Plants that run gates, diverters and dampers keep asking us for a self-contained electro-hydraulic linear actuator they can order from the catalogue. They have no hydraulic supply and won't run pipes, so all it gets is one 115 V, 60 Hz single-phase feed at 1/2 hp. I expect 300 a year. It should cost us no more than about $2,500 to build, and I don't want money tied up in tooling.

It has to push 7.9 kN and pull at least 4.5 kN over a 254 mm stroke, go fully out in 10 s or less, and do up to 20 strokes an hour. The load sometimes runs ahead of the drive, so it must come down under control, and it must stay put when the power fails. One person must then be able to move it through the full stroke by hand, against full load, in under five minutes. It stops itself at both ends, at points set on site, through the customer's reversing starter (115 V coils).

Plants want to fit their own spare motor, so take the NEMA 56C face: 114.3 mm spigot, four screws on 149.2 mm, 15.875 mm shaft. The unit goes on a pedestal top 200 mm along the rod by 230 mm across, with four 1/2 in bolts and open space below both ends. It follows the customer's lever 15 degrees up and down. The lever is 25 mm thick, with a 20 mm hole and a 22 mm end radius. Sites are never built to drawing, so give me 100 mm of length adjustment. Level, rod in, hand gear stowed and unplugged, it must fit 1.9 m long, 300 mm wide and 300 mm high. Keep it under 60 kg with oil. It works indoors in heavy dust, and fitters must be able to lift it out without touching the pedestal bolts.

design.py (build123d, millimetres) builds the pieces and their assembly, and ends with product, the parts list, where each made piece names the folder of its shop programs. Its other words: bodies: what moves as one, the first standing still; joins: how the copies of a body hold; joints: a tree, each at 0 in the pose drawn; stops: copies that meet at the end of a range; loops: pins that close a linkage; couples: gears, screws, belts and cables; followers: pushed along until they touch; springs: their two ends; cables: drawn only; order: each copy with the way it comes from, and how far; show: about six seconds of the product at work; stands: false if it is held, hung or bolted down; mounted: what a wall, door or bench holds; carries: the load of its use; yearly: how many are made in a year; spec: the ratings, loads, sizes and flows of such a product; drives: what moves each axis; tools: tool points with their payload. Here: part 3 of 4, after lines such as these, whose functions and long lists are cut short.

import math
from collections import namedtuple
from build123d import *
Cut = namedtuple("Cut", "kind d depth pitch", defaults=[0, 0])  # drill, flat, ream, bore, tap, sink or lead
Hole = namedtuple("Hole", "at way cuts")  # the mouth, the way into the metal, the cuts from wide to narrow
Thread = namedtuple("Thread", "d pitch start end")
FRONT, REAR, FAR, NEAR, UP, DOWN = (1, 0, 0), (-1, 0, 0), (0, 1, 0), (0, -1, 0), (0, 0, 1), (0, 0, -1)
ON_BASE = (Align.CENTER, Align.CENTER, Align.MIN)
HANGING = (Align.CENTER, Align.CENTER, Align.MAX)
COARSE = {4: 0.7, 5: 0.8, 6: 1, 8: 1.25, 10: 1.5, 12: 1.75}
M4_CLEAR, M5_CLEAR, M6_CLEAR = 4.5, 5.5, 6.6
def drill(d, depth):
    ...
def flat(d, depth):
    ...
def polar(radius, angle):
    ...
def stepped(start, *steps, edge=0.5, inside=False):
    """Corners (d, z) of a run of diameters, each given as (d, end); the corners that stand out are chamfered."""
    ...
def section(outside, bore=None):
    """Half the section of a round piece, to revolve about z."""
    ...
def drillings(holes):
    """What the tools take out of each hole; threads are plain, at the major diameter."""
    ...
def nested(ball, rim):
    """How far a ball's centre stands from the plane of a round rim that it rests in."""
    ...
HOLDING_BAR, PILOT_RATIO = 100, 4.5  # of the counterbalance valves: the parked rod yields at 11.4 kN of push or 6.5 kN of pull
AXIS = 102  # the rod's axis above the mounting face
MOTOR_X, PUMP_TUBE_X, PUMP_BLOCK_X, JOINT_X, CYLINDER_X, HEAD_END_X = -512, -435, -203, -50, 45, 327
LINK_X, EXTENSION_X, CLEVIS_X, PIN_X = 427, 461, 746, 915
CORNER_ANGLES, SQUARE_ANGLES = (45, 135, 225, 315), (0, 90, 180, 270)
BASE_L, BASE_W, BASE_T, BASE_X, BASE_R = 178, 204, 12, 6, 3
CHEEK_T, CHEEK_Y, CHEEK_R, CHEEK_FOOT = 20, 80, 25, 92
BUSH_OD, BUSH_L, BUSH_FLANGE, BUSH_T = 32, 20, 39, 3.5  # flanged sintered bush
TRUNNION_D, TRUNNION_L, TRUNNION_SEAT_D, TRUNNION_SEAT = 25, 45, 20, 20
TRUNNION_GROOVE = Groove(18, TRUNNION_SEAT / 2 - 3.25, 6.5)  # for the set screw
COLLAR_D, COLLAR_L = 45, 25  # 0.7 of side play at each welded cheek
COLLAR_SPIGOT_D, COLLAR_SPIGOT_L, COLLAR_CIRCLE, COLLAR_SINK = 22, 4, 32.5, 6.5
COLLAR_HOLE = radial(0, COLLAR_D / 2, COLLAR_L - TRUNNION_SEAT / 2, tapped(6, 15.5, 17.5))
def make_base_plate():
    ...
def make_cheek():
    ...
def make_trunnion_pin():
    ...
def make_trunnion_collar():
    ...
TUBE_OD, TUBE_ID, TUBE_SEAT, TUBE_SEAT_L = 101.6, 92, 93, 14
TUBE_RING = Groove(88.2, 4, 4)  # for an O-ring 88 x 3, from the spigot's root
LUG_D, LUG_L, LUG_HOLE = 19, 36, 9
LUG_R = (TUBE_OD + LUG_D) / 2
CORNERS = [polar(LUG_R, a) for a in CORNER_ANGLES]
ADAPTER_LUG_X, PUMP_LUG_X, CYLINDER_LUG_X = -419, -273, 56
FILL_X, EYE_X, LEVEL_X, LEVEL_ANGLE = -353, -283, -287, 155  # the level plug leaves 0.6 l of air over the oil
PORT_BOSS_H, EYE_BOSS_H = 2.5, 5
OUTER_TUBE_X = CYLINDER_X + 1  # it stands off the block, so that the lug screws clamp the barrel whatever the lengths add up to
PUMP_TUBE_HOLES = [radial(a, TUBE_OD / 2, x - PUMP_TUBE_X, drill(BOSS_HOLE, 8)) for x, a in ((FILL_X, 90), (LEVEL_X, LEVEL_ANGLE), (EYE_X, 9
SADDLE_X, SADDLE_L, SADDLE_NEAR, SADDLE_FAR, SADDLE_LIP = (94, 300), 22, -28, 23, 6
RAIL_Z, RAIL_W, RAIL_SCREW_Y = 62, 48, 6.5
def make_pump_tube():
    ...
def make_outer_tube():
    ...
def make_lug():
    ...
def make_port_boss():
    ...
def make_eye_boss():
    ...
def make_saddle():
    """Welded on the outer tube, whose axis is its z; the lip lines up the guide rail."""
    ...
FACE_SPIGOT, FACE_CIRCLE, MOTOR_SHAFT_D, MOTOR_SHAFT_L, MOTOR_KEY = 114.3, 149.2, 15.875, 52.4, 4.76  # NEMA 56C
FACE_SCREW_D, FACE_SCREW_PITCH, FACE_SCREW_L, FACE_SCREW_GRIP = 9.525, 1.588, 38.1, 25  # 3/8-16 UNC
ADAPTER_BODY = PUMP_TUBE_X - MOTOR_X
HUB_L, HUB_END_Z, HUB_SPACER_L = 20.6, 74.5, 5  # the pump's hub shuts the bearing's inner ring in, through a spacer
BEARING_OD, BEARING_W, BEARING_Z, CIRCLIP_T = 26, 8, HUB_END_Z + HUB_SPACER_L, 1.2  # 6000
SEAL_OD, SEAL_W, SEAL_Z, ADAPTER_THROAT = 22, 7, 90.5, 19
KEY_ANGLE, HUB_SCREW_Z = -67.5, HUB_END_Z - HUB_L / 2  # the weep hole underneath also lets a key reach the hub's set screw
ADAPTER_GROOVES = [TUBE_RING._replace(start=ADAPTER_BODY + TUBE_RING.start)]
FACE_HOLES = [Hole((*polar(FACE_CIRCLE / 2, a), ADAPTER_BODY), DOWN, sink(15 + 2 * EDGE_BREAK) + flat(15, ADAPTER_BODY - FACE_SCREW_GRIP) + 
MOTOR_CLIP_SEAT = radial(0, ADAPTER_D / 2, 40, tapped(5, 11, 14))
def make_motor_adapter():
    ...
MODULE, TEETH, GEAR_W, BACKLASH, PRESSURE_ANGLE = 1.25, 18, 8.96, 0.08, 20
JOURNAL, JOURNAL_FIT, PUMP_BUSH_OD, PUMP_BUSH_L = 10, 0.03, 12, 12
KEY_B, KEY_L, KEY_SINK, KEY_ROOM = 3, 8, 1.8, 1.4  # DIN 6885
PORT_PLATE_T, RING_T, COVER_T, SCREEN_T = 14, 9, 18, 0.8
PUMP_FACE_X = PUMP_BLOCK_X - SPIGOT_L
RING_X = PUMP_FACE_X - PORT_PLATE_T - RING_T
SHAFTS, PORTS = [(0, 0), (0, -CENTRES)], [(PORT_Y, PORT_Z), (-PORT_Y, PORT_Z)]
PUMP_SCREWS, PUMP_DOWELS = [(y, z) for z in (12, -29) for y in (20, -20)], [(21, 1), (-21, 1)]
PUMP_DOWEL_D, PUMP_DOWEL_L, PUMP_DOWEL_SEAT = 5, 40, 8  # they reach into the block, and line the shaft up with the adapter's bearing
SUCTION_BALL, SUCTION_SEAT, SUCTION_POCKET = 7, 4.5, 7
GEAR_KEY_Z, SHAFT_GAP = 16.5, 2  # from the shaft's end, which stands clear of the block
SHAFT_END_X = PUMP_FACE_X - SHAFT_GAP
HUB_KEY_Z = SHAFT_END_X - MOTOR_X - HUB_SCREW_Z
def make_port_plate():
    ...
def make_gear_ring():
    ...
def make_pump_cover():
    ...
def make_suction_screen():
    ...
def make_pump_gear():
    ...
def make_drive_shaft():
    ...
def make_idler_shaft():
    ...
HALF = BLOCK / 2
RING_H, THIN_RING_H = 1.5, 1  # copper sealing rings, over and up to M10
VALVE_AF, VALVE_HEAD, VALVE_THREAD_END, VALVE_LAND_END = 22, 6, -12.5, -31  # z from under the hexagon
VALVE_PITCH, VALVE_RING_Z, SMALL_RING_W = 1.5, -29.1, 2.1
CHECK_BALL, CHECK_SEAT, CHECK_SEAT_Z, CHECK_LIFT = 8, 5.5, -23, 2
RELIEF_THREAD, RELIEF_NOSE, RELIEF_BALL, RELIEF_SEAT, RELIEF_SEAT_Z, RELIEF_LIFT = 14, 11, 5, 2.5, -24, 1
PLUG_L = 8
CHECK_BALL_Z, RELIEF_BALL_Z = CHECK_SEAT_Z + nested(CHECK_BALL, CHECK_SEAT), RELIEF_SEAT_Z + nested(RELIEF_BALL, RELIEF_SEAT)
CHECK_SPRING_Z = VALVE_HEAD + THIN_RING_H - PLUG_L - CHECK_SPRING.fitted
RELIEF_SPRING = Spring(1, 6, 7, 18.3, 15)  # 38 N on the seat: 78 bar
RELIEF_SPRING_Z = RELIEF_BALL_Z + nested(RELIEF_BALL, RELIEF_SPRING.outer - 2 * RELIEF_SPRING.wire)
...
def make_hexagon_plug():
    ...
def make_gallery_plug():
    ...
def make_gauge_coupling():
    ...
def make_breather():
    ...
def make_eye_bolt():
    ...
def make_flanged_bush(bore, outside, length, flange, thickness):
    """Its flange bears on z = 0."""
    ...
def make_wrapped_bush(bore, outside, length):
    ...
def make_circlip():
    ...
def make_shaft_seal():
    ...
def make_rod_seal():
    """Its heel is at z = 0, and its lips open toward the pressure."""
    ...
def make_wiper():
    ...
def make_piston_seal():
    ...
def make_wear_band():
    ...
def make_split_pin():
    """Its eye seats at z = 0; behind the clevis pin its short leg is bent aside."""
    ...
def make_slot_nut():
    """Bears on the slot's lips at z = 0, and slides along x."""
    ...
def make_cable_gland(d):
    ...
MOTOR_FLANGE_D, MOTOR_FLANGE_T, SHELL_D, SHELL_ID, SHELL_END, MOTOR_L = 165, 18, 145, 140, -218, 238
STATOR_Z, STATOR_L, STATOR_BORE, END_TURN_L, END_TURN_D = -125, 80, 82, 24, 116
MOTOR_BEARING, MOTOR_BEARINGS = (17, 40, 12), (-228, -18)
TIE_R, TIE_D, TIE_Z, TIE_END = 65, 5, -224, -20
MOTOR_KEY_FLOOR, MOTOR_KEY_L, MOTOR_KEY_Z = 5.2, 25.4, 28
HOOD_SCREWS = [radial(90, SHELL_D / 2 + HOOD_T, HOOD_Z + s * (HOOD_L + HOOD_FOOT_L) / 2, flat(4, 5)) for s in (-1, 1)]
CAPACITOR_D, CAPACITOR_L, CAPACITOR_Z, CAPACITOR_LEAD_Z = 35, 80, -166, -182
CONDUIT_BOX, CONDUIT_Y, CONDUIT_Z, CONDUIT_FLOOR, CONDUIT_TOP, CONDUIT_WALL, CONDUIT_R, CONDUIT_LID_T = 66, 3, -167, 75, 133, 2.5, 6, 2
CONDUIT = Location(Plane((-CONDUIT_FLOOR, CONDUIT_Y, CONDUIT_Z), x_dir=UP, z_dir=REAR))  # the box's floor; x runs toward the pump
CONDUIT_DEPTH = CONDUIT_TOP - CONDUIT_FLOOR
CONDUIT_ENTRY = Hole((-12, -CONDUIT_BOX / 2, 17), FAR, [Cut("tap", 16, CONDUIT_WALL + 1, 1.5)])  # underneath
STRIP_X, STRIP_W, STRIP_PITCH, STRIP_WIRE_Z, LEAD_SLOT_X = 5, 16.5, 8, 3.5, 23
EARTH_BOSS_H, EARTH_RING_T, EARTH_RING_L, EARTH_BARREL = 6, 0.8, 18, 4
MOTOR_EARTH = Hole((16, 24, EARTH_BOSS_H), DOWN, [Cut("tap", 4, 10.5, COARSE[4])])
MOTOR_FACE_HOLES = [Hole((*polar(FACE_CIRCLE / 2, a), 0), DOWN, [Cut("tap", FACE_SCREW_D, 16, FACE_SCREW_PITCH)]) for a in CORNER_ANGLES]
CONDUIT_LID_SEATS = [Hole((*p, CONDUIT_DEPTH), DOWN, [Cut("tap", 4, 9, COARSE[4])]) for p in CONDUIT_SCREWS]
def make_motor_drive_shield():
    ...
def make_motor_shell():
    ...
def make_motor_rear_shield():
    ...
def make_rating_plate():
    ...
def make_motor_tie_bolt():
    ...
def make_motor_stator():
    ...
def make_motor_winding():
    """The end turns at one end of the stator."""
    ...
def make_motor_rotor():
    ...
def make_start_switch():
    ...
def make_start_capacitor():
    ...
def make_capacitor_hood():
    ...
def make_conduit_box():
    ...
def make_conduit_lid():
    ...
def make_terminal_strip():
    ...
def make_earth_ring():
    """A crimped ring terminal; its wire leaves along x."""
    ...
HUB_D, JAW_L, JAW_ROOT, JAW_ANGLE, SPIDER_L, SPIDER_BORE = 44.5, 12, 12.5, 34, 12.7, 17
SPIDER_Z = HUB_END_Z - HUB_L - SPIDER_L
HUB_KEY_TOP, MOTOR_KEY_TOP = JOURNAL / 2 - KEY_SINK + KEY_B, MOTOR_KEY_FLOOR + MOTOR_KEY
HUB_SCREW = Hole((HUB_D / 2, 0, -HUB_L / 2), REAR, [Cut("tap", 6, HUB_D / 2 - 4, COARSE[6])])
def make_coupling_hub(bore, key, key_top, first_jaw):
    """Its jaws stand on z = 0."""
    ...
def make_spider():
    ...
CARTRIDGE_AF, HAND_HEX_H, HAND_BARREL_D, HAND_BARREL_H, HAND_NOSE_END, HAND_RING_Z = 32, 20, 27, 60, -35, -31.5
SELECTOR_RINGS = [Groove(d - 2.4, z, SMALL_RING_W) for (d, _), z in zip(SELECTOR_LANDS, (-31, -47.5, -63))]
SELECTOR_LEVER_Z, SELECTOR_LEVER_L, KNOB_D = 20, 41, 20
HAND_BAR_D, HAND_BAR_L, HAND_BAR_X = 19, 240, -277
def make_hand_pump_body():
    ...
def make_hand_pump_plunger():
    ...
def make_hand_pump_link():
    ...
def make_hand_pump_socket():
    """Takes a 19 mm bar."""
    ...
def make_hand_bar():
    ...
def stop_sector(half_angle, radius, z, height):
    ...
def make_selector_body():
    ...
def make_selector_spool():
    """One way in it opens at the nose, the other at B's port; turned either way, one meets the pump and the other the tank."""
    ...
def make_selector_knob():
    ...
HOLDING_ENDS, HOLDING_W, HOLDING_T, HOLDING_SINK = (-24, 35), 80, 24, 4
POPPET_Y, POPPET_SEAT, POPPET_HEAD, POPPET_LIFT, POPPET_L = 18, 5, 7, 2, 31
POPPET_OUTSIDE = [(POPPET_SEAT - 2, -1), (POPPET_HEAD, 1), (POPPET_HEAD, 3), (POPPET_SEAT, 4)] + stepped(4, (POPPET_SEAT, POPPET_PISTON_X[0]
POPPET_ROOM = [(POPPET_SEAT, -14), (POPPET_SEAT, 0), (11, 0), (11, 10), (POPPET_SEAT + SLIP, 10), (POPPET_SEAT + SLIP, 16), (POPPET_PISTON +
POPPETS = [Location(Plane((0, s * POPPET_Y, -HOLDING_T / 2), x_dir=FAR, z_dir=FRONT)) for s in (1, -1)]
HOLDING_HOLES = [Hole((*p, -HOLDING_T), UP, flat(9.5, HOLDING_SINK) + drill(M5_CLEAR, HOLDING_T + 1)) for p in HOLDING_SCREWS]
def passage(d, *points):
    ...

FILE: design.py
def make_holding_body():
    middle, vent_x = -HOLDING_T / 2, PILOT_X - HOLDING_X
    with BuildPart() as body:
        with Locations((sum(HOLDING_ENDS) / 2, 0)):
            Box(HOLDING_ENDS[1] - HOLDING_ENDS[0], HOLDING_W, HOLDING_T, align=HANGING)
        for side, poppet in zip((1, -1), POPPETS):
            y = side * POPPET_Y
            add(round_part(hexagon(19, 0, 10) + [(14, 10), (14, 24), (12, 25)], flats=(19, 0, 10)).moved(poppet * Pos(0, 0, HOLDING_ENDS[1])))
            add(Solid.revolve(section(POPPET_ROOM), 360, Axis.Z).moved(poppet), mode=Mode.SUBTRACT)
            add(passage(4.5, (1.5, side * (LOAD_Y - 1), 2), (-10, y, middle)), mode=Mode.SUBTRACT)  # the cylinder
            add(passage(4.5, (-1, side * (WORK_Y + 2), 2), (5, y, middle)), mode=Mode.SUBTRACT)  # the work line
            add(passage(2.5, (6, y, middle + 3 * side), (19, -y, middle + 3 * side)), mode=Mode.SUBTRACT)  # pilots the other poppet
            add(passage(2.5, (POPPET_L, y, middle), (POPPET_L, 0, -3)), mode=Mode.SUBTRACT)  # vents the spring's room
        add(passage(3, (vent_x, 0, 1), (vent_x, 0, -6)) + passage(2.5, (vent_x, 0, -4), (POPPET_L + 1.5, 0, -4)), mode=Mode.SUBTRACT)
        add(drillings(HOLDING_HOLES), mode=Mode.SUBTRACT)
    return body.part


def make_holding_poppet():
    return round_part(POPPET_OUTSIDE)


# ---------------------------------------------------------------- bought limit switches, from the shaft on the mounting face

SWITCH_BODY, SWITCH_W, SWITCH_H, SWITCH_HEAD, SWITCH_SEAT_Z, SWITCH_SHAFT_D, SWITCH_NECK_Z = (13, 96), 32, 34, 28, 26, 7, 42
ROLLER_D, ROLLER_W, ROLLER_Z, LEVER_L, LEVER_TIP, LEVER_TAIL, LEVER_W, LEVER_T, LEVER_SWING = 17.5, 6.4, 52, 22, 4, 46, 16, 2.5, 45
SWITCH_ROOM, SWITCH_WALL = (25, 72), 4
SWITCH_ENTRY = Hole((SWITCH_MIDDLE, 0, 0), UP, [Cut("tap", 12, SWITCH_WALL + 1, 1.5)])
SWITCH_TERMINALS = [(SWITCH_ROOM[0] + 10, y, 20) for y in (-5, 5)]
SWITCH_EARTH = (SWITCH_ROOM[1], 0, 20)  # the housing's own terminal


def make_switch_body():
    with BuildPart() as body:
        with Locations((sum(SWITCH_BODY) / 2, 0)):
            Box(SWITCH_BODY[1] - SWITCH_BODY[0], SWITCH_W, SWITCH_H, align=ON_BASE)
        fillet(body.edges().filter_by(Axis.Z) + body.edges().group_by(Axis.Z)[-1], 2)
        with Locations((sum(SWITCH_ROOM) / 2, 0, SWITCH_WALL)):
            Box(SWITCH_ROOM[1] - SWITCH_ROOM[0], SWITCH_W - 2 * SWITCH_WALL, SWITCH_H - 2 * SWITCH_WALL, align=ON_BASE, mode=Mode.SUBTRACT)
        add(drillings([SWITCH_ENTRY] + [Hole((*p, SWITCH_H), DOWN, flat(7.6, SWITCH_H - SWITCH_SEAT_Z) + drill(M4_CLEAR, SWITCH_H + 1)) for p in SWITCH_SCREWS]), mode=Mode.SUBTRACT)
    return body.part


def make_switch_contacts():
    x, _, z = SWITCH_TERMINALS[0]
    with BuildPart() as block:
        with Locations((SWITCH_ROOM[0], 0, z)):
            Box(x - SWITCH_ROOM[0], 20, 14, align=(Align.MIN, Align.CENTER, Align.CENTER))
        add(drillings([Hole(p, REAR, flat(2.6, 6)) for p in SWITCH_TERMINALS]), mode=Mode.SUBTRACT)
    return block.part


def make_switch_head():
    with BuildPart() as head:
        with Locations((SWITCH_BODY[0], 0, 3)):
            Box(SWITCH_HEAD - 1, SWITCH_HEAD, SWITCH_HEAD, align=(Align.MAX, Align.CENTER, Align.MIN))
        fillet(head.edges().filter_by(Axis.Z).group_by(Axis.X)[0], 5)
        with Locations((0, 0, SWITCH_NECK_Z)):
            Cylinder(9, SWITCH_NECK_Z - SWITCH_HEAD, align=HANGING)
            Cylinder(SWITCH_SHAFT_D / 2 + 0.05, 32, align=HANGING, mode=Mode.SUBTRACT)
        add(stop_sector(LEVER_SWING + 15, 9, 16, 6), mode=Mode.SUBTRACT)
    return head.part


def make_switch_lever():
    """Shaft, hub and slotted arm; the roller's pin is on its -y side."""
    arm_z = ROLLER_Z + ROLLER_W / 2 + 0.5
    with BuildPart() as lever:
        revolve(section(stepped(11, (SWITCH_SHAFT_D, SWITCH_NECK_Z + 0.3), (LEVER_W, arm_z), (9, arm_z + LEVER_T + 4))), axis=Axis.Z)
        add(stop_sector(15, 8.5, 16.1, 5.8))
        with BuildSketch(Plane.XY.offset(arm_z)):
            with Locations((0, (LEVER_TAIL - LEVER_L - LEVER_TIP) / 2)):
                RectangleRounded(LEVER_W, LEVER_TAIL + LEVER_L + LEVER_TIP, LEVER_W / 2 - 0.5)
            with Locations((0, LEVER_TAIL / 2 + 2)):
                SlotOverall(LEVER_TAIL - 14, 7, rotation=90, mode=Mode.SUBTRACT)
        extrude(amount=LEVER_T)
        with Locations((0, -LEVER_L, ROLLER_Z)):
            Cylinder(ROLLER_D / 2, ROLLER_W)
            Cylinder(3, arm_z + LEVER_T + 1 - ROLLER_Z, align=ON_BASE)
    return lever.part


# ---------------------------------------------------------------- bought junction box on the pump block's far face, with the field socket

BOX_L, BOX_W, BOX_H, BOX_WALL, BOX_R, BOX_LID_T, BOX_ENTRY_Z = 115, 64, 42, 3, 6.5, 4, 16
BOX_CORNERS = [(x * (BOX_L / 2 - BOX_R), y * (BOX_W / 2 - BOX_R)) for x in (-1, 1) for y in (-1, 1)]
BOX_LID_SEATS = [Hole((*p, BOX_H), DOWN, [Cut("tap", 4, 10, COARSE[4])]) for p in BOX_CORNERS]
MOTOR_ENTRY = Hole((BOX_L / 2, 0, BOX_ENTRY_Z), REAR, [Cut("tap", 16, BOX_WALL + 1, 1.5)])
SWITCH_ENTRIES = [Hole((-BOX_L / 2, y, BOX_ENTRY_Z), FRONT, [Cut("tap", 12, BOX_WALL + 1, 1.5)]) for y in (11, -11)]
BOX_EARTH = Hole((8, -20, BOX_WALL + EARTH_BOSS_H), DOWN, [Cut("tap", 4, 8, COARSE[4])])
FIELD_PORT = Hole((0, 0, BOX_LID_T), DOWN, [Cut("tap", 20, BOX_LID_T + 1, 1.5)])
FIELD_TAIL, FIELD_CUP, FIELD_H = 7, 5, 20
FIELD_PINS = [polar(6, a) for a in (-67.5, -22.5, 22.5, 67.5, 112.5, 157.5, 202.5, 247.5)] + [(0, 0)]
CLIP_T, CLIP_BAND, CLIP_REACH = 1.2, 10, 7
MOTOR_CABLE_D, SWITCH_CABLE_D, CORE_D = 9, 6, 2.2


def make_junction_box():
    with BuildPart() as box:
        with BuildSketch():
            RectangleRounded(BOX_L, BOX_W, BOX_R)
            with GridLocations(BOX_SCREW_PITCH, 0, 2, 1):
                Circle(M5_CLEAR / 2, mode=Mode.SUBTRACT)
        extrude(amount=BOX_H)
        with BuildSketch(Plane.XY.offset(BOX_WALL)):
            RectangleRounded(BOX_L - 2 * BOX_WALL, BOX_W - 2 * BOX_WALL, BOX_R - BOX_WALL)
            with Locations(*BOX_CORNERS):
                Circle(BOX_R - 1.5, mode=Mode.SUBTRACT)
        extrude(amount=BOX_H, mode=Mode.SUBTRACT)
        with Locations(BOX_EARTH.at):
            Cylinder(4.5, EARTH_BOSS_H, align=HANGING)
        add(drillings([MOTOR_ENTRY, BOX_EARTH, *SWITCH_ENTRIES, *BOX_LID_SEATS]), mode=Mode.SUBTRACT)
    return box.part


def make_junction_lid():
    with BuildPart() as lid:
        with BuildSketch():
            RectangleRounded(BOX_L, BOX_W, BOX_R)
            with Locations(*BOX_CORNERS):
                Circle(2.25, mode=Mode.SUBTRACT)
        extrude(amount=BOX_LID_T)
        add(drillings([FIELD_PORT]), mode=Mode.SUBTRACT)
    return lid.part


def make_field_socket():
    with BuildPart() as socket:
        add(round_part(shank(20, FIELD_TAIL) + hexagon(25, 0, 4) + [(23, 4), (23, FIELD_H)], [(0, -FIELD_TAIL), (0, 6), (19.5, 6), (19.5, FIELD_H)], flats=(25, 0, 4)))
        with Locations((0, 9.5, 6)):  # the key
            Box(2, 2.5, FIELD_H - 7, align=ON_BASE)
        with Locations(*[(*p, -FIELD_TAIL - FIELD_CUP) for p in FIELD_PINS]):
            Cylinder(1, FIELD_TAIL + FIELD_CUP + FIELD_H - 5, align=ON_BASE)
    return socket.part


def clip_axis(bundle):
    return 0, -CLIP_REACH - bundle / 2, bundle / 2 + CLIP_T


def make_cable_clip(bundle):
    """Its screw is at the origin, and the cable runs along x."""
    _, y, z = clip_axis(bundle)
    with BuildPart() as clip:
        with BuildSketch(Plane.YZ):
            with Locations((y, z)):
                Circle(z)
            with Locations((y, 0)):
                Rectangle(CLIP_BAND / 2 - y, 2 * CLIP_T, align=(Align.MIN, Align.MIN))
            with Locations((y, z)):
                Circle(bundle / 2, mode=Mode.SUBTRACT)
        extrude(amount=CLIP_BAND / 2, both=True)
        Cylinder(M5_CLEAR / 2, 2 * CLIP_T, align=ON_BASE, mode=Mode.SUBTRACT)
    return clip.part


# ---------------------------------------------------------------- where each copy stands

BODY = Pos(0, 0, AXIS)


def facing(point, way, x_dir=None, frame=BODY):
    return frame * Location(Plane(point, x_dir=x_dir, z_dir=way))


def axial(x, y=0, z=0, turn=0, way=FRONT):
    """A round piece whose axis lies along the rod."""
    return facing((x, y, z), way, (0, *polar(1, turn)))


def seats(frame, holes, lift=0):
    """Screws, plugs or rings at the mouths of holes."""
    return [facing(Vector(h.at) - lift * Vector(h.way), -Vector(h.way), frame=frame) for h in holes]


def along(frames, *stations):
    return [frame * Pos(0, 0, z) for frame in frames for z in stations]


def in_grooves(frames, rings):
    return along(frames, *[g.start + g.width / 2 for g in rings])


ADAPTER = MOTOR = axial(MOTOR_X)
PUMP_TUBE, OUTER_TUBE, BARREL, HEAD, GLAND = (axial(x) for x in (PUMP_TUBE_X, OUTER_TUBE_X, BARREL_X, HEAD_X, GLAND_X))
PUMP_BLOCK, VALVE_PLATE = BODY * Pos(PUMP_BLOCK_X), BODY * Pos(PUMP_BLOCK_X + VALVE_PLATE_X, 0, HALF)
COVER, PISTON, TRANSFER = axial(RING_X - COVER_T), axial(PISTON_X), axial(TRANSFER_X, *TRANSFER_AT)
SCREEN_X = RING_X - COVER_T - SCREEN_T
GEAR_TURNS = (KEY_ANGLE, 180 / TEETH - KEY_ANGLE)
PUMP_SHAFTS = [axial(SHAFT_END_X, *p, turn, REAR) for p, turn in zip(SHAFTS, GEAR_TURNS)]
ROTOR = axial(MOTOR_X, turn=KEY_ANGLE)
MOTOR_HUB, PUMP_HUB = ROTOR * Pos(0, 0, SPIDER_Z), ROTOR * Pos(0, 0, SPIDER_Z + SPIDER_L) * Rot(X=180)
CHECKS = seats(BODY, CHECK_PORTS, RING_H)
RELIEFS = seats(BODY, RELIEF_PORTS, RING_H) + seats(PUMP_BLOCK, [HAND_RELIEF_PORT], RING_H)
BALL_CHECKS = CHECKS + seats(VALVE_PLATE, VALVE_PLATE_PORTS[:1], -VALVE_HEAD)
BOSSES = seats(PUMP_TUBE, PUMP_TUBE_HOLES)
SOCKET_PLUGS = along(BALL_CHECKS, VALVE_HEAD) + seats(VALVE_PLATE, VALVE_PLATE_PORTS[1:]) + along(BOSSES[:2], PORT_BOSS_H)
COLLARS = [facing(hole.at, -Vector(hole.way), UP) for hole in TRUNNION_SEATS]
HOLDING = BODY * Pos(HOLDING_X, 0, -HALF)
ADAPTER_LUGS = [axial(ADAPTER_LUG_X, *polar(LUG_R, a)) for a in SQUARE_ANGLES]
PUMP_LUGS = [axial(PUMP_LUG_X + LUG_L, *p, way=REAR) for p in CORNERS]
CYLINDER_LUGS = [axial(CYLINDER_LUG_X, *p) for p in CORNERS]
HAND_PUMP = PUMP_BLOCK * Pos(HAND_PUMP_PORT.at) * Pos(0, 0, RING_H)
SELECTOR = facing(SELECTOR_PORT.at, NEAR, DOWN, PUMP_BLOCK) * Pos(0, 0, RING_H)
CLEVIS_PIN = facing((PIN_X, 0, 0), NEAR, FRONT) * Rot(Z=180 + SPLIT_PIN_ANGLE)
SWITCH_UP = (0, *polar(1, 90 + SWITCH_TILT))
SWITCHES = [facing((x, SWITCH_Y, SWITCH_Z), SWITCH_UP, way) for x, way in zip(SWITCH_X, (FRONT, REAR))]
BRACKET_X = (SWITCH_X[0] + SWITCH_MIDDLE, SWITCH_X[1] - SWITCH_MIDDLE)
BRACKET_SEATS = [facing((x + s * BRACKET_SCREW_PITCH / 2, RAIL_W / 2, RAIL_Z + RAIL_SLOT_Z), FAR, FRONT) for x in BRACKET_X for s in (-1, 1)]
DOG_SEATS = [BODY * Pos(DOG_X + s * DOG_SCREW_PITCH / 2, 0, BAR_TOP) for s in (-1, 1)]
CLIP_SEATS = [BODY * Pos(LINK_X - x, 0, BAR_TOP) for x in CLIP_SCREWS[::-1]]
RAIL, LINER = axial(RAIL_X, 0, RAIL_Z), BODY * Pos(LINER_X, 0, RAIL_Z + RAIL_FLOOR)
CONDUIT_BOX_AT = MOTOR * CONDUIT
JUNCTION = facing((BOX_X, HALF, BOX_Z), FAR, REAR, PUMP_BLOCK)
MOTOR_CLIP, SWITCH_CLIP = facing(MOTOR_CLIP_SEAT.at, FRONT, DOWN, ADAPTER), facing(SWITCH_CLIP_SEAT.at, FAR, REAR)
HAND_CLIPS = [facing(hole.at, NEAR, REAR, PUMP_BLOCK) for hole in HAND_BAR_SEATS]
BOX_RING_ANGLES = (180, 0, 90, 135)  # toward the field socket, the motor and the two switches
EARTH_RINGS = [CONDUIT_BOX_AT * Pos(MOTOR_EARTH.at) * Rot(Z=180)] + [JUNCTION * Pos(BOX_EARTH.at) * Pos(0, 0, k * EARTH_RING_T) * Rot(Z=a) for k, a in enumerate(BOX_RING_ANGLES)]
EARTH_STUDS = [EARTH_RINGS[0], EARTH_RINGS[-1]]

PLACES = {
    "Base plate": [Pos(BASE_X)],
    "Cheek": [facing((0, y, 0), NEAR, FRONT) for y in (CHEEK_Y + CHEEK_T, -CHEEK_Y)],
    "Trunnion bush": [facing((0, s * CHEEK_Y, 0), (0, -s, 0)) for s in (1, -1)],
    "Trunnion pin": along(COLLARS, COLLAR_L - TRUNNION_SEAT),
    "Trunnion collar": COLLARS,

    "Collar screw": [facing((TRUNNION_GROOVE.d / 2 + COLLAR_SCREW_L, 0, COLLAR_HOLE.at[2]), FRONT, frame=collar) for collar in COLLARS],
    "Trunnion screw": seats(BODY, COLLAR_SEATS, COLLAR_L - COLLAR_SINK),
    "Valve block": [BODY],
    "Pilot piston": [facing((PILOT_X, 0, PILOT_Z), NEAR, FRONT)],
    "Check body": CHECKS,
    "Check seat": along(BALL_CHECKS, CHECK_SEAT_Z),
    "Check ball": along(BALL_CHECKS, CHECK_BALL_Z),
    "Check spring": along(BALL_CHECKS, CHECK_SPRING_Z),
    "Check O-ring": in_grooves(CHECKS, CHECK_GROOVES[:1]),
    "Relief body": RELIEFS,
    "Relief seat": along(RELIEFS, RELIEF_SEAT_Z),
    "Relief ball": along(RELIEFS, RELIEF_BALL_Z),
    "Relief spring": along(RELIEFS, RELIEF_SPRING_Z),
    "Relief adjuster": along(RELIEFS, RELIEF_SPRING_Z + RELIEF_SPRING.fitted + ADJUSTER_L),
    "Relief lock nut": along(RELIEFS, LOCK_NUT_Z),
    "Relief cap nut": along(RELIEFS, LOCK_NUT_Z + LOCK_NUT_H + THIN_RING_H),
    "Small O-ring": in_grooves(RELIEFS, RELIEF_GROOVES[:1]) + in_grooves([TRANSFER], TRANSFER_GROOVES),
    "Copper ring 8": along(RELIEFS, VALVE_HEAD, LOCK_NUT_Z + LOCK_NUT_H),
    "Copper ring 10": SOCKET_PLUGS + seats(BODY, [BLEED_PORT, GAUGE_PORT, BREATHER_PORT]),
    "Copper ring 14": along(RELIEFS, -RING_H),
    "Copper ring 16": seats(BODY, CHECK_PORTS),
    "Copper ring 22": along([HAND_PUMP, SELECTOR], -RING_H),
    "Socket plug": along(SOCKET_PLUGS, THIN_RING_H),
    "Hexagon plug": seats(BODY, [BLEED_PORT], THIN_RING_H),
    "Gauge coupling": seats(BODY, [GAUGE_PORT], THIN_RING_H),
    "Breather": seats(BODY, [BREATHER_PORT], THIN_RING_H),
    "Gallery plug": seats(BODY, VALVE_BLOCK_PLUGS, -0.3) + seats(PUMP_BLOCK, PUMP_BLOCK_PLUGS, -0.3) + seats(VALVE_PLATE, VALVE_PLATE_PLUGS, -0.3),
    "Holding valve body": [HOLDING],
    "Holding valve poppet": [HOLDING * poppet for poppet in POPPETS],
    "Holding valve screw": seats(HOLDING, HOLDING_HOLES, -HOLDING_SINK),
    "Pump block": [PUMP_BLOCK],
    "Block dowel": [axial(JOINT_X - BLOCK_DOWEL_L / 2, *p) for p in BLOCK_DOWELS],
    "Face O-ring": seats(PUMP_BLOCK, JOINT_PORTS + PUMP_PORTS + RISERS, -FACE_RING_DEPTH / 2) + seats(BODY, HOLDING_PORTS, -FACE_RING_DEPTH / 2),
    "Valve plate": [VALVE_PLATE],
    "Valve plate screw": [VALVE_PLATE * Pos(*p, VALVE_PLATE_T) for p in VALVE_PLATE_SCREWS],
    "Port plate": [axial(RING_X + RING_T)],
    "Gear ring": [axial(RING_X)],
    "Pump cover": [COVER],
    "Suction screen": [axial(SCREEN_X)],
    "Suction ball": [COVER * Pos(*p, COVER_T - SUCTION_POCKET + nested(SUCTION_BALL, SUCTION_SEAT)) for p in PORTS],
    "Pump bush": [axial(x, *p) for x in (RING_X - 0.5 - PUMP_BUSH_L, RING_X + RING_T + 0.5) for p in SHAFTS],
    "Pump dowel": [axial(PUMP_FACE_X + PUMP_DOWEL_SEAT - PUMP_DOWEL_L, *p) for p in PUMP_DOWELS],
    "Pump screw": [axial(SCREEN_X, *p, way=REAR) for p in PUMP_SCREWS],
    "Pump gear": [axial(RING_X + (RING_T - GEAR_W) / 2, *p, turn) for p, turn in zip(SHAFTS, GEAR_TURNS)],
    "Drive shaft": PUMP_SHAFTS[:1],
    "Idler shaft": PUMP_SHAFTS[1:],
    "Pump key": [PUMP_SHAFTS[k] * Pos(JOURNAL / 2 - KEY_SINK, 0, z) for k, z in ((0, GEAR_KEY_Z), (1, GEAR_KEY_Z), (0, HUB_KEY_Z))],
    "Pump tube": [PUMP_TUBE],
    "Outer tube": [OUTER_TUBE],
    "Tube O-ring": in_grooves([ADAPTER], ADAPTER_GROOVES) + in_grooves([axial(PUMP_BLOCK_X, way=REAR), axial(CYLINDER_X)], [TUBE_RING]),
    "Lug": ADAPTER_LUGS + PUMP_LUGS + CYLINDER_LUGS,
    "Lug washer": along(ADAPTER_LUGS + PUMP_LUGS + CYLINDER_LUGS, LUG_L),
    "Adapter screw": along(ADAPTER_LUGS, LUG_L + LUG_WASHER_T),
    "Pump tube screw": along(PUMP_LUGS, LUG_L + LUG_WASHER_T),
    "Cylinder screw": along(CYLINDER_LUGS, LUG_L + LUG_WASHER_T),
    "Port boss": BOSSES[:2],
    "Eye boss": BOSSES[2:],
    "Eye bolt": [BODY * Pos(EYE_X, 0, TUBE_OD / 2 + EYE_BOSS_H)],
    "Saddle": [axial(x - SADDLE_L / 2) for x in SADDLE_X],
    "Motor adapter": [ADAPTER],
    "Shaft seal": along([ADAPTER], SEAL_Z),
    "Bearing outer ring": along([ADAPTER], BEARING_Z),
    "Bearing inner ring": along([ADAPTER], BEARING_Z),
    "Circlip": along([ADAPTER], BEARING_Z - CIRCLIP_T),
    "Hub spacer": along([ADAPTER], HUB_END_Z),
    "Pump hub": [PUMP_HUB],
    "Motor hub": [MOTOR_HUB],
    "Spider": [MOTOR_HUB],
    "Hub screw": [facing((top + HUB_SCREW_L, 0, -HUB_L / 2), FRONT, frame=hub) for hub, top in ((PUMP_HUB, HUB_KEY_TOP), (MOTOR_HUB, MOTOR_KEY_TOP))],
    "Motor key": [ROTOR * Pos(MOTOR_KEY_FLOOR, 0, MOTOR_KEY_Z)],
    "Motor screw": seats(ADAPTER, FACE_HOLES, FACE_SCREW_GRIP - ADAPTER_BODY),
    "Motor drive shield": [MOTOR],
    "Motor shell": [MOTOR],
    "Rating plate": [MOTOR],
    "Motor rear shield": [MOTOR],
    "Motor tie bolt": [facing((*polar(TIE_R, a), TIE_Z), DOWN, frame=MOTOR) for a in CORNER_ANGLES],
    "Motor stator": [MOTOR],
    "Motor winding": [facing((0, 0, z), way, frame=MOTOR) for z, way in ((STATOR_Z, DOWN), (STATOR_Z + STATOR_L, UP))],
    "Motor bearing": along([MOTOR], *MOTOR_BEARINGS),
    "Motor rotor": [ROTOR],
    "Start switch": [MOTOR],
    "Start capacitor": [MOTOR * Pos(0, (SHELL_D + CAPACITOR_D) / 2, CAPACITOR_Z)],
    "Capacitor hood": [MOTOR],
    "Hood screw": seats(MOTOR, HOOD_SCREWS),
    "Conduit box": [CONDUIT_BOX_AT],
    "Terminal strip": [CONDUIT_BOX_AT * Pos(STRIP_X)],
    "Conduit lid": along([CONDUIT_BOX_AT], CONDUIT_DEPTH),
    "Barrel": [BARREL],
    "Barrel O-ring": in_grooves([BARREL], BARREL_GROOVES),
    "Transfer tube": [TRANSFER],
    "Cylinder head": [HEAD],
    "Gland": [GLAND],
    "Gland O-ring": in_grooves([GLAND], GLAND_GROOVES[:1]),
    "Rod bush": along([GLAND], ROD_BUSH_Z),
    "Rod seal": [facing((0, 0, ROD_SEAL_GROOVE.start + ROD_SEAL_GROOVE.width), DOWN, frame=GLAND)],
    "Wiper": along([GLAND], WIPER_Z),
    "Piston": [PISTON],
    "Piston wear band": along([PISTON], PISTON_GROOVES[0].start + 0.15),
    "Piston seal": along([PISTON], PISTON_GROOVES[1].start + 0.15),
    "Piston O-ring": in_grooves([axial(ROD_X)], [ROD_RING]),
    "Piston nut": [axial(PISTON_X, way=REAR)],
    "Piston rod": [axial(ROD_X)],
    "Rod nut": [axial(ROD_THREAD_X)],
    "Rod spacer": [axial(LINK_X - SPACER_L)],
    "Link plate": [axial(LINK_X)],
    "Lock collar": [axial(LINK_X + LINK_T)],
    "Extension": [axial(EXTENSION_X)],
    "Thread net": [axial(NET_X)],
    "Clevis nut": [axial(CLEVIS_X - CLEVIS_NUT_L)],
    "Clevis": [axial(CLEVIS_X)],
    "Clevis pin": [CLEVIS_PIN],
    "Clevis washer": [facing((PIN_X, s * WASHER_Y, 0), (0, s, 0)) for s in (1, -1)],
    "Split pin": [facing(h.at, FRONT, FAR, CLEVIS_PIN) for h in SPLIT_PIN_HOLES],
    "Guide rail": [RAIL],
    "Rail screw": seats(RAIL, RAIL_HOLES, -SUNK_BELOW),
    "Guide liner": [LINER],
    "Liner screw": seats(LINER, LINER_HOLES, -SUNK_BELOW),
    "Follower bar": [axial(BAR_X, 0, BAR_Z)],
    "Dog": [BODY * Pos(DOG_X, 0, BAR_TOP)],
    "Bar clip": [BODY * Pos(LINK_X, 0, BAR_TOP)],
    "Slot nut": along(DOG_SEATS + CLIP_SEATS + BRACKET_SEATS, -SLOT_LIP),
    "Bar spacer": [axial(BAR_X + BAR_L, 0, BAR_Z)],
    "Bar screw": [axial(LINK_X + LINK_T, 0, BAR_Z)],
    "Slot washer": along(CLIP_SEATS + BRACKET_SEATS, SHEET_T),
    "Slot screw": along(DOG_SEATS, DOG_H - DOG_SINK) + along(CLIP_SEATS + BRACKET_SEATS, SHEET_T + SLOT_WASHER_T),
    "Wiring screw": seats(PUMP_BLOCK, BOX_SEATS, BOX_WALL) + along([MOTOR_CLIP, SWITCH_CLIP, *HAND_CLIPS], 2 * CLIP_T),
    "Switch bracket": [BODY * Pos(x, RAIL_W / 2, RAIL_Z + RAIL_SLOT_Z) for x in BRACKET_X],
    "Switch body": SWITCHES,
    "Switch contacts": SWITCHES,
    "Switch head": SWITCHES,
    "Switch lever": [facing((x, SWITCH_Y, SWITCH_Z), SWITCH_UP, FRONT) for x in SWITCH_X],
    "Switch screw": [switch * Pos(*p, SWITCH_SEAT_Z) for switch in SWITCHES for p in SWITCH_SCREWS],
    "Switch nut": [facing((*p, -SHEET_T), DOWN, frame=switch) for switch in SWITCHES for p in SWITCH_SCREWS],
    "Standoff": seats(BODY, PLATE_SEATS),
    "Slotted plate": [facing((PLATE_X, HALF + STANDOFF_L + PLATE_T, 0), NEAR, FRONT)],
    "Plate screw": seats(BODY, PLATE_SEATS, STANDOFF_L + PLATE_T),
    "Hand pump body": [HAND_PUMP],
    "Hand pump seal": along([HAND_PUMP], HAND_RING_Z + SMALL_RING_W / 2),
    "Hand pump plunger": [HAND_PUMP],
    "Hand pump link": [HAND_PUMP],
    "Hand pump socket": [HAND_PUMP],
    "Tool clip": HAND_CLIPS,
    "Hand bar": [axial(HAND_BAR_X, -HALF - clip_axis(HAND_BAR_D)[2], HAND_CLIP_Z - clip_axis(HAND_BAR_D)[1])],
    "Selector body": [SELECTOR],
    "Selector seals": [SELECTOR],
    "Selector spool": [SELECTOR],
    "Selector knob": [facing((SELECTOR_LEVER_L, 0, SELECTOR_LEVER_Z), FRONT, frame=SELECTOR)],
    "Junction box": [JUNCTION],
    "Junction lid": along([JUNCTION], BOX_H),
    "Field socket": along([JUNCTION], BOX_H + BOX_LID_T),
    "Lid screw": seats(CONDUIT_BOX_AT, CONDUIT_LID_SEATS, CONDUIT_LID_T) + seats(JUNCTION, BOX_LID_SEATS, BOX_LID_T),
    "Earth ring": EARTH_RINGS,
    "Earth washer": along(EARTH_STUDS, EARTH_RING_T),
    "Earth screw": along(EARTH_STUDS, EARTH_RING_T + EARTH_WASHER_T),
    "Motor cable gland": seats(CONDUIT_BOX_AT, [CONDUIT_ENTRY]) + seats(JUNCTION, [MOTOR_ENTRY]),
    "Switch cable gland": [place for switch in SWITCHES for place in seats(switch, [SWITCH_ENTRY])] + seats(JUNCTION, SWITCH_ENTRIES),
    "Motor cable clip": [MOTOR_CLIP],
    "Switch cable clip": [SWITCH_CLIP],
}


def make_selector_seals():
    return Compound([Pos(0, 0, g.start + g.width / 2) * make_o_ring(g.d - 0.6, 1.5) for g in SELECTOR_RINGS])


def copies(name, piece):
    return [place * piece for place in PLACES[name]]


if __name__ == "__main__":
    assembly = Compound(children=[
        *copies("Base plate", make_base_plate()),  # Base plate
        *copies("Cheek", make_cheek()),  # Cheek
        *copies("Trunnion bush", make_flanged_bush(TRUNNION_D, BUSH_OD, BUSH_L, BUSH_FLANGE, BUSH_T)),  # Trunnion bush
        *copies("Trunnion pin", make_trunnion_pin()),  # Trunnion pin
        *copies("Trunnion collar", make_trunnion_collar()),  # Trunnion collar
        *copies("Collar screw", make_set_screw(6, COLLAR_SCREW_L)),  # Collar screw
        *copies("Trunnion screw", make_cap_screw(6, 30)),  # Trunnion screw
        *copies("Valve block", make_valve_block()),  # Valve block
        *copies("Pilot piston", make_pilot_piston()),  # Pilot piston
        *copies("Check body", make_check_body()),  # Check body
        *copies("Check seat", make_check_seat()),  # Check seat
        *copies("Check ball", make_ball(CHECK_BALL)),  # Check ball
        *copies("Check spring", make_check_spring()),  # Check spring
        *copies("Check O-ring", make_o_ring(10, 1.5)),  # Check O-ring
        *copies("Relief body", make_relief_body()),  # Relief body
        *copies("Relief seat", make_relief_seat()),  # Relief seat
        *copies("Relief ball", make_ball(RELIEF_BALL)),  # Relief ball
        *copies("Relief spring", make_relief_spring()),  # Relief spring
        *copies("Relief adjuster", make_set_screw(8, ADJUSTER_L)),  # Relief adjuster
        *copies("Relief lock nut", make_thin_nut(8, 13, LOCK_NUT_H)),  # Relief lock nut
        *copies("Relief cap nut", make_dome_nut()),  # Relief cap nut
        *copies("Small O-ring", make_o_ring(8, 1.5)),  # Small O-ring
        *copies("Copper ring 8", make_ring(8.2, 12, THIN_RING_H)),  # Copper ring 8
        *copies("Copper ring 10", make_ring(10.2, 14, THIN_RING_H)),  # Copper ring 10
        *copies("Copper ring 14", make_ring(14.2, 20, RING_H)),  # Copper ring 14
        *copies("Copper ring 16", make_ring(16.2, 20, RING_H)),  # Copper ring 16
        *copies("Copper ring 22", make_ring(22.2, 27, RING_H)),  # Copper ring 22
        *copies("Socket plug", make_socket_plug()),  # Socket plug
        *copies("Hexagon plug", make_hexagon_plug()),  # Hexagon plug
        *copies("Gauge coupling", make_gauge_coupling()),  # Gauge coupling
        *copies("Breather", make_breather()),  # Breather
        *copies("Gallery plug", make_gallery_plug()),  # Gallery plug
        *copies("Holding valve body", make_holding_body()),  # Holding valve body
        *copies("Holding valve poppet", make_holding_poppet()),  # Holding valve poppet
        *copies("Holding valve screw", make_cap_screw(5, 30)),  # Holding valve screw
        *copies("Pump block", make_pump_block()),  # Pump block
        *copies("Block dowel", make_dowel(BLOCK_DOWEL_D, BLOCK_DOWEL_L)),  # Block dowel
        *copies("Face O-ring", make_o_ring(9, 2)),  # Face O-ring
        *copies("Valve plate", make_valve_plate()),  # Valve plate
        *copies("Valve plate screw", make_button_screw(6, 30)),  # Valve plate screw
        *copies("Port plate", make_port_plate()),  # Port plate
        *copies("Gear ring", make_gear_ring()),  # Gear ring
        *copies("Pump cover", make_pump_cover()),  # Pump cover
        *copies("Suction screen", make_suction_screen()),  # Suction screen
        *copies("Suction ball", make_ball(SUCTION_BALL)),  # Suction ball
        *copies("Pump bush", make_wrapped_bush(JOURNAL, PUMP_BUSH_OD, PUMP_BUSH_L)),  # Pump bush
        *copies("Pump dowel", make_dowel(PUMP_DOWEL_D, PUMP_DOWEL_L)),  # Pump dowel
        *copies("Pump screw", make_cap_screw(6, 55)),  # Pump screw
        *copies("Pump gear", make_pump_gear()),  # Pump gear
        *copies("Drive shaft", make_drive_shaft()),  # Drive shaft
        *copies("Idler shaft", make_idler_shaft()),  # Idler shaft
        *copies("Pump key", make_key(KEY_B, KEY_L)),  # Pump key
        *copies("Pump tube", make_pump_tube()),  # Pump tube
        *copies("Outer tube", make_outer_tube()),  # Outer tube
        *copies("Tube O-ring", make_o_ring(88, 3)),  # Tube O-ring
        *copies("Lug", make_lug()),  # Lug
        *copies("Lug washer", make_ring(8.4, 15, LUG_WASHER_T)),  # Lug washer
        *copies("Adapter screw", make_cap_screw(8, 70)),  # Adapter screw
        *copies("Pump tube screw", make_cap_screw(8, 90)),  # Pump tube screw
        *copies("Cylinder screw", make_cap_screw(8, 160)),  # Cylinder screw
        *copies("Port boss", make_port_boss()),  # Port boss
        *copies("Eye boss", make_eye_boss()),  # Eye boss
        *copies("Eye bolt", make_eye_bolt()),  # Eye bolt
        *copies("Saddle", make_saddle()),  # Saddle
        *copies("Motor adapter", make_motor_adapter()),  # Motor adapter
        *copies("Shaft seal", make_shaft_seal()),  # Shaft seal
        *copies("Bearing outer ring", make_ring(15.6, BEARING_OD, BEARING_W)),  # Bearing outer ring
        *copies("Bearing inner ring", make_ring(JOURNAL, 15.1, BEARING_W)),  # Bearing inner ring
        *copies("Circlip", make_circlip()),  # Circlip
        *copies("Hub spacer", make_ring(JOURNAL + 0.2, 14, HUB_SPACER_L)),  # Hub spacer
        *copies("Pump hub", make_coupling_hub(JOURNAL, KEY_B, HUB_KEY_TOP, 60)),  # Pump hub
        *copies("Motor hub", make_coupling_hub(MOTOR_SHAFT_D, MOTOR_KEY, MOTOR_KEY_TOP, 0)),  # Motor hub
        *copies("Spider", make_spider()),  # Spider
        *copies("Hub screw", make_set_screw(6, HUB_SCREW_L)),  # Hub screw
        *copies("Motor key", make_key(MOTOR_KEY, MOTOR_KEY_L)),  # Motor key
        *copies("Motor screw", make_cap_screw(FACE_SCREW_D, FACE_SCREW_L)),  # Motor screw
        *copies("Motor drive shield", make_motor_drive_shield()),  # Motor drive shield
        *copies("Motor shell", make_motor_shell()),  # Motor shell
        *copies("Rating plate", make_rating_plate()),  # Rating plate
        *copies("Motor rear shield", make_motor_rear_shield()),  # Motor rear shield
        *copies("Motor tie bolt", make_motor_tie_bolt()),  # Motor tie bolt
        *copies("Motor stator", make_motor_stator()),  # Motor stator
        *copies("Motor winding", make_motor_winding()),  # Motor winding
        *copies("Motor bearing", make_ring(*MOTOR_BEARING)),  # Motor bearing
        *copies("Motor rotor", make_motor_rotor()),  # Motor rotor
        *copies("Start switch", make_start_switch()),  # Start switch
        *copies("Start capacitor", make_start_capacitor()),  # Start capacitor
        *copies("Capacitor hood", make_capacitor_hood()),  # Capacitor hood
        *copies("Hood screw", make_button_screw(4, 3.5)),  # Hood screw
        *copies("Conduit box", make_conduit_box()),  # Conduit box
        *copies("Terminal strip", make_terminal_strip()),  # Terminal strip
        *copies("Conduit lid", make_conduit_lid()),  # Conduit lid
        *copies("Barrel", make_barrel()),  # Barrel
        *copies("Barrel O-ring", make_o_ring(43, 2)),  # Barrel O-ring
        *copies("Transfer tube", make_transfer_tube()),  # Transfer tube
        *copies("Cylinder head", make_cylinder_head()),  # Cylinder head
        *copies("Gland", make_gland()),  # Gland
        *copies("Gland O-ring", make_o_ring(35, 2)),  # Gland O-ring
        *copies("Rod bush", make_wrapped_bush(ROD_D, ROD_BUSH_OD, ROD_BUSH_L)),  # Rod bush
        *copies("Rod seal", make_rod_seal()),  # Rod seal
        *copies("Wiper", make_wiper()),  # Wiper
        *copies("Piston", make_piston()),  # Piston
        *copies("Piston wear band", make_wear_band()),  # Piston wear band
        *copies("Piston seal", make_piston_seal()),  # Piston seal
        *copies("Piston O-ring", make_o_ring(11, 1.5)),  # Piston O-ring
        *copies("Piston nut", make_locking_nut(12)),  # Piston nut
        *copies("Piston rod", make_piston_rod()),  # Piston rod
        *copies("Rod nut", make_thin_nut(ROD_THREAD, ROD_NUT_AF, ROD_NUT_H)),  # Rod nut
        *copies("Rod spacer", make_rod_spacer()),  # Rod spacer
        *copies("Link plate", make_link_plate()),  # Link plate
        *copies("Lock collar", make_lock_collar()),  # Lock collar
        *copies("Extension", make_extension()),  # Extension
        *copies("Thread net", make_thread_net()),  # Thread net
        *copies("Clevis nut", make_clevis_nut()),  # Clevis nut
        *copies("Clevis", make_clevis()),  # Clevis
        *copies("Clevis pin", make_clevis_pin()),  # Clevis pin
        *copies("Clevis washer", make_ring(21, 37, WASHER_T)),  # Clevis washer
        *copies("Split pin", make_split_pin()),  # Split pin
        *copies("Guide rail", make_guide_rail()),  # Guide rail
        *copies("Rail screw", make_sunk_screw(5, 25)),  # Rail screw
        *copies("Guide liner", make_guide_liner()),  # Guide liner
        *copies("Liner screw", make_sunk_screw(5, 16)),  # Liner screw
        *copies("Follower bar", make_follower_bar()),  # Follower bar
        *copies("Dog", make_dog()),  # Dog
        *copies("Bar clip", make_bar_clip()),  # Bar clip
        *copies("Slot nut", make_slot_nut()),  # Slot nut
        *copies("Bar spacer", make_ring(6.4, 12, LINK_X - SHEET_T - BAR_X - BAR_L)),  # Bar spacer
        *copies("Bar screw", make_cap_screw(6, 25)),  # Bar screw
        *copies("Slot washer", make_ring(5.3, 11, SLOT_WASHER_T)),  # Slot washer
        *copies("Slot screw", make_cap_screw(5, 10)),  # Slot screw
        *copies("Wiring screw", make_cap_screw(5, 10)),  # Wiring screw
        *copies("Switch bracket", make_switch_bracket()),  # Switch bracket

        *copies("Switch body", make_switch_body()),  # Switch body
        *copies("Switch contacts", make_switch_contacts()),  # Switch contacts
        *copies("Switch head", make_switch_head()),  # Switch head
        *copies("Switch lever", make_switch_lever()),  # Switch lever
        *copies("Switch screw", make_cap_screw(4, 35)),  # Switch screw
        *copies("Switch nut", make_locking_nut(4)),  # Switch nut
        *copies("Standoff", make_standoff()),  # Standoff
        *copies("Slotted plate", make_slotted_plate()),  # Slotted plate
        *copies("Plate screw", make_cap_screw(6, 40)),  # Plate screw
        *copies("Hand pump body", make_hand_pump_body()),  # Hand pump body
        *copies("Hand pump seal", make_o_ring(13, 1.5)),  # Hand pump seal
        *copies("Hand pump plunger", make_hand_pump_plunger()),  # Hand pump plunger
        *copies("Hand pump link", make_hand_pump_link()),  # Hand pump link
        *copies("Hand pump socket", make_hand_pump_socket()),  # Hand pump socket
        *copies("Tool clip", make_cable_clip(HAND_BAR_D)),  # Tool clip
        *copies("Hand bar", make_hand_bar()),  # Hand bar
        *copies("Selector body", make_selector_body()),  # Selector body
        *copies("Selector seals", make_selector_seals()),  # Selector seals
        *copies("Selector spool", make_selector_spool()),  # Selector spool
        *copies("Selector knob", make_selector_knob()),  # Selector knob
        *copies("Junction box", make_junction_box()),  # Junction box
        *copies("Junction lid", make_junction_lid()),  # Junction lid
        *copies("Field socket", make_field_socket()),  # Field socket
        *copies("Lid screw", make_button_screw(4, 10)),  # Lid screw
        *copies("Earth ring", make_earth_ring()),  # Earth ring
        *copies("Earth washer", make_ring(4.3, 8, EARTH_WASHER_T)),  # Earth washer
        *copies("Earth screw", make_button_screw(4, 10)),  # Earth screw
        *copies("Motor cable gland", make_cable_gland(16)),  # Motor cable gland
        *copies("Switch cable gland", make_cable_gland(12)),  # Switch cable gland
        *copies("Motor cable clip", make_cable_clip(MOTOR_CABLE_D + 0.2)),  # Motor cable clip
        *copies("Switch cable clip", make_cable_clip(2 * SWITCH_CABLE_D + 0.5)),  # Switch cable clip
    ])


# ---------------------------------------------------------------- pieces

WHITE, STEEL, ALUMINIUM, FREE_CUTTING = "white paint", "mild steel S235", "aluminium 6061-T6", "free-cutting steel 11SMnPb30"
MOTOR_UNIT = "induction motor NEMA 56C, 115 V 60 Hz, 373 W, 8 A, 1725 rpm, capacitor start, reversible, enclosed, with thermal cut-out"
HAND_PUMP_UNIT = "cartridge hand pump M22 x 1.5, 3.6 cm3, 210 bar, with inlet check and lever socket"
SELECTOR_UNIT = "cartridge rotary valve M22 x 1.5, four ways, three detented positions, closed centre, 210 bar"
HOLDING_UNIT = f"dual counterbalance valve, flange mounted, seated poppets with free-flow checks, vented, pilot ratio {PILOT_RATIO}, set to {HOLDING_BAR} bar, 10 l/min, 210 bar"
SWITCH_UNIT = "oil-tight limit switch, 1 NC, 250 V 10 A, with earth terminal and adjustable roller lever that springs back from either side"


def xyz(vector):
    return [round(v, 3) + 0.0 for v in vector]


def thread(male, d, pitch, start, end):
    return {"male": male, "d": d, "pitch": pitch, "from": xyz(start), "to": xyz(end)}


def axial_threads(male, threads):
    return [thread(male, t.d, t.pitch, (0, 0, t.start), (0, 0, t.end)) for t in threads]


def taps(holes):
    return [thread(False, c.d, c.pitch, h.at, Vector(h.at) + c.depth * Vector(h.way)) for h in holes for c in h.cuts if c.kind == "tap"]


def stud(d, pitch, length):
    return [thread(True, d, pitch, (0, 0, 0), (0, 0, -length))]


def made(material, finish, *names, **more):
    return {name: {"folder": name.lower().replace(" ", "_"), "material": material, "finish": finish, **more} for name in names}


def bought(name, material=None, finish=None, grams=None, **more):
    given = {"bought": name, "material": material, "finish": finish, "grams": grams, **more}
    return {key: value for key, value in given.items() if value is not None}


def copper_ring(sizes, grams):
    return bought(f"flat sealing ring DIN 7603 {sizes}, copper", "copper, annealed", "copper", grams)


def toothed_washer(sizes, grams):
    return bought(f"serrated lock washer DIN 6798 A {sizes}, zinc-plated", "spring steel", "zinc steel", grams)


PIECES = {
    **made(STEEL, WHITE, "Base plate", "Cheek", "Trunnion collar", "Pump tube", "Outer tube", "Lug", "Port boss", "Eye boss", "Saddle", "Slotted plate"),
    **made("alloy steel 42CrMo4", WHITE, "Trunnion pin"),
    **made(ALUMINIUM, WHITE, "Valve plate", "Motor adapter", "Standoff"),
    **made(ALUMINIUM, WHITE, "Pump block", threads=taps([HAND_RELIEF_PORT])),
    **made("aluminium 7075-T6", WHITE, "Valve block", threads=taps(CHECK_PORTS + RELIEF_PORTS)),
    **made(STEEL, WHITE, "Cylinder head", threads=axial_threads(False, HEAD_THREADS)),
    **made(FREE_CUTTING, WHITE, "Check body", threads=axial_threads(True, CHECK_THREADS) + taps(CHECK_HOLES)),
    **made(FREE_CUTTING, WHITE, "Relief body", threads=axial_threads(True, RELIEF_THREADS) + taps(RELIEF_HOLES)),
    **made("case-hardening steel 16MnCr5", "steel", "Pilot piston", "Pump gear", "Drive shaft", "Idler shaft"),
    **made("bearing steel 100Cr6", "steel", "Check seat", "Relief seat"),
    **made("spring steel", "steel", "Check spring", "Relief spring"),
    **made("cast iron", "cast iron", "Port plate", "Pump cover", "Piston"),
    **made("cast iron", WHITE, "Gland", threads=axial_threads(True, GLAND_THREADS)),
    **made("steel C45", "steel", "Gear ring"),
    **made("stainless steel 304", "stainless steel", "Suction screen"),
    **made("structural steel S355", "steel", "Barrel", "Transfer tube"),
    **made("steel C45", "chrome", "Piston rod", threads=axial_threads(True, ROD_THREADS)),
    **made(STEEL, "zinc steel", "Rod spacer", "Link plate", "Bar clip", "Dog", "Hand bar"),
    **made("structural steel S355", "zinc steel", "Switch bracket"),
    **made(STEEL, "zinc steel", "Lock collar", threads=taps(LOCK_COLLAR_HOLES)),
    **made("steel C45", "zinc steel", "Extension", threads=taps(EXTENSION_HOLES) + axial_threads(True, EXTENSION_THREADS)),
    **made("steel C45", "blackened steel", "Clevis", threads=taps([CLEVIS_THREAD_HOLE])),
    **made("steel C45", "blackened steel", "Clevis nut", threads=axial_threads(False, [Thread(EXTENSION_D, EXTENSION_PITCH, 0, CLEVIS_NUT_L)])),
    **made("steel C45", "zinc steel", "Clevis pin"),
    **made("aluminium 6063-T6", "aluminium", "Follower bar", "Guide rail"),
    **made("acetal (POM)", "black plastic", "Guide liner"),
    "Trunnion bush": bought("flanged sintered bush 25 x 32 x 20, flange 39 x 3.5", "sintered bronze SINT-A50, oil-soaked", "bronze", 50),
    "Collar screw": bought("ISO4026 M6x16", finish=WHITE),
    "Trunnion screw": bought("ISO4762 M6x30", finish=WHITE),
    "Check ball": bought("BALL 8"),
    "Relief ball": bought("BALL 5"),
    "Suction ball": bought("BALL 7"),
    **{name: bought(f"ORING {size}", "rubber NBR") for name, size in (("Check O-ring", "10x1.5"), ("Small O-ring", "8x1.5"), ("Face O-ring", "9x2"), ("Tube O-ring", "88x3"), ("Barrel O-ring", "43x2"), ("Gland O-ring", "35x2"), ("Piston O-ring", "11x1.5"))},
    "Copper ring 8": copper_ring("8 x 12 x 1", 0.5),
    "Copper ring 10": copper_ring("10 x 14 x 1", 0.6),
    "Copper ring 14": copper_ring("14 x 20 x 1.5", 2.1),
    "Copper ring 16": copper_ring("16 x 20 x 1.5", 1.5),
    "Copper ring 22": copper_ring("22 x 27 x 1.5", 2.5),
    "Relief adjuster": bought("ISO4026 M8x25"),
    "Relief lock nut": bought("ISO4035 M8", finish=WHITE),
    "Relief cap nut": bought("DIN1587 M8", finish=WHITE),
    "Socket plug": bought("screw plug DIN908 M10x1, steel, hexagon socket 5", STEEL, WHITE, 7.3, threads=stud(10, 1, PLUG_L)),
    "Hexagon plug": bought("screw plug DIN910 M10x1, steel, hexagon head 10", STEEL, WHITE, 12, threads=stud(10, 1, PLUG_L)),
    "Gallery plug": bought("taper screw plug DIN906 M8x1, steel, hexagon socket 4", STEEL, WHITE, 2.5, threads=stud(8, 1, PLUG_L)),
    "Gauge coupling": bought("hydraulic test coupling M10x1 with cap, 400 bar", STEEL, WHITE, 40, threads=stud(10, 1, PLUG_L)),
    "Breather": bought("pressurising reservoir breather M10x1, 0.35 bar", STEEL, WHITE, 45, threads=stud(10, 1, PLUG_L)),
    "Holding valve body": bought(HOLDING_UNIT, ALUMINIUM, WHITE, 400),
    "Holding valve poppet": bought(HOLDING_UNIT, "bearing steel 100Cr6", "steel", 9),
    "Holding valve screw": bought("ISO4762 M5x30", finish=WHITE),
    "Block dowel": bought("ISO2338 6x16"),
    "Pump dowel": bought("ISO2338 5x40"),
    "Pump bush": bought("wrapped composite bush 10 x 12 x 12", "mild steel strip with sintered bronze and PTFE lining", "tin-plated steel", 3.1),
    "Pump key": bought("parallel key DIN6885 A 3 x 3 x 8, steel C45", "steel C45", "steel", 0.5),
    "Motor key": bought("parallel key 3/16 x 3/16 x 1 in, round ends, steel C45", "steel C45", "steel", 4.3),
    "Valve plate screw": bought("ISO7380 M6x30", finish=WHITE),
    "Pump screw": bought("ISO4762 M6x55"),
    "Lug washer": toothed_washer("8.4 x 15 x 0.8", 0.7),  # locks the screw, and earths the tube through its paint
    "Adapter screw": bought("ISO4762 M8x70", finish=WHITE),
    "Pump tube screw": bought("ISO4762 M8x90", finish=WHITE),
    "Cylinder screw": bought("ISO4762 M8x160", finish=WHITE),
    "Plate screw": bought("ISO4762 M6x40", finish=WHITE),
    "Motor screw": bought("socket cap screw 3/8-16 UNC x 1 1/2 in", "alloy steel 42CrMo4", "blackened steel", 30, threads=stud(FACE_SCREW_D, FACE_SCREW_PITCH, FACE_SCREW_L)),
    "Eye bolt": bought("eye bolt DIN580 M10, 230 kg, steel C15E", "forged steel C15E", WHITE, 93, threads=stud(10, COARSE[10], EYE_SHANK)),
    "Shaft seal": bought("rotary shaft seal 12 x 22 x 7, type A, nbr", "rubber NBR", "black rubber", 4.1),
    "Bearing outer ring": bought("BEARING 6000"),  # it runs outside the oil, so it is the sealed and greased 2RS type
    "Bearing inner ring": bought("BEARING 6000"),
    "Circlip": bought("bore circlip DIN 472 26 x 1.2, groove 27.2 x 1.3", "spring steel", "blackened spring steel", 1.6, flexible=True),
    "Hub spacer": bought("spacer ring 10.2 x 14 x 5, steel", STEEL, "zinc steel", 2.8),
    "Pump hub": bought("jaw coupling hub L075, 10 mm keyed bore", "sintered steel", "steel", 225, threads=taps([HUB_SCREW])),
    "Motor hub": bought("jaw coupling hub L075, 5/8 in keyed bore", "sintered steel", "steel", 205, threads=taps([HUB_SCREW])),
    "Spider": bought("jaw coupling spider L075, open centre, 10 N m", "rubber NBR", "black rubber", 11),
    "Hub screw": bought("ISO4026 M6x10"),
    "Motor drive shield": bought(MOTOR_UNIT, "aluminium A380", WHITE, 750, threads=taps(MOTOR_FACE_HOLES)),
    "Motor shell": bought(MOTOR_UNIT, STEEL, WHITE, 1650),
    "Rating plate": bought(MOTOR_UNIT, "aluminium 5052-H32", "aluminium", 2.6),
    "Motor rear shield": bought(MOTOR_UNIT, "aluminium A380", WHITE, 380),
    "Motor tie bolt": bought(MOTOR_UNIT, STEEL, WHITE, 32),
    "Motor stator": bought(MOTOR_UNIT, "electrical steel M400-50A", "steel", 3700),
    "Motor winding": bought(MOTOR_UNIT, "copper", "copper", 550),
    "Motor bearing": bought(MOTOR_UNIT, "bearing steel 100Cr6", "steel", 65),
    "Motor rotor": bought(MOTOR_UNIT, "electrical steel M400-50A", "steel", 2900),
    "Start switch": bought(MOTOR_UNIT, "bakelite", "brown plastic", 45),
    "Start capacitor": bought(MOTOR_UNIT, "bakelite", "black plastic", 100),
    "Capacitor hood": bought(MOTOR_UNIT, "steel DC01", WHITE, 160),
    "Hood screw": bought(MOTOR_UNIT, STEEL, WHITE, 0.8),
    "Conduit box": bought(MOTOR_UNIT, "aluminium A380", WHITE, 170, threads=taps([CONDUIT_ENTRY, MOTOR_EARTH, *CONDUIT_LID_SEATS])),
    "Terminal strip": bought(MOTOR_UNIT, "PA6", "white plastic", 9),
    "Conduit lid": bought("conduit box lid, sold with the motor", "aluminium A380", WHITE, 23),
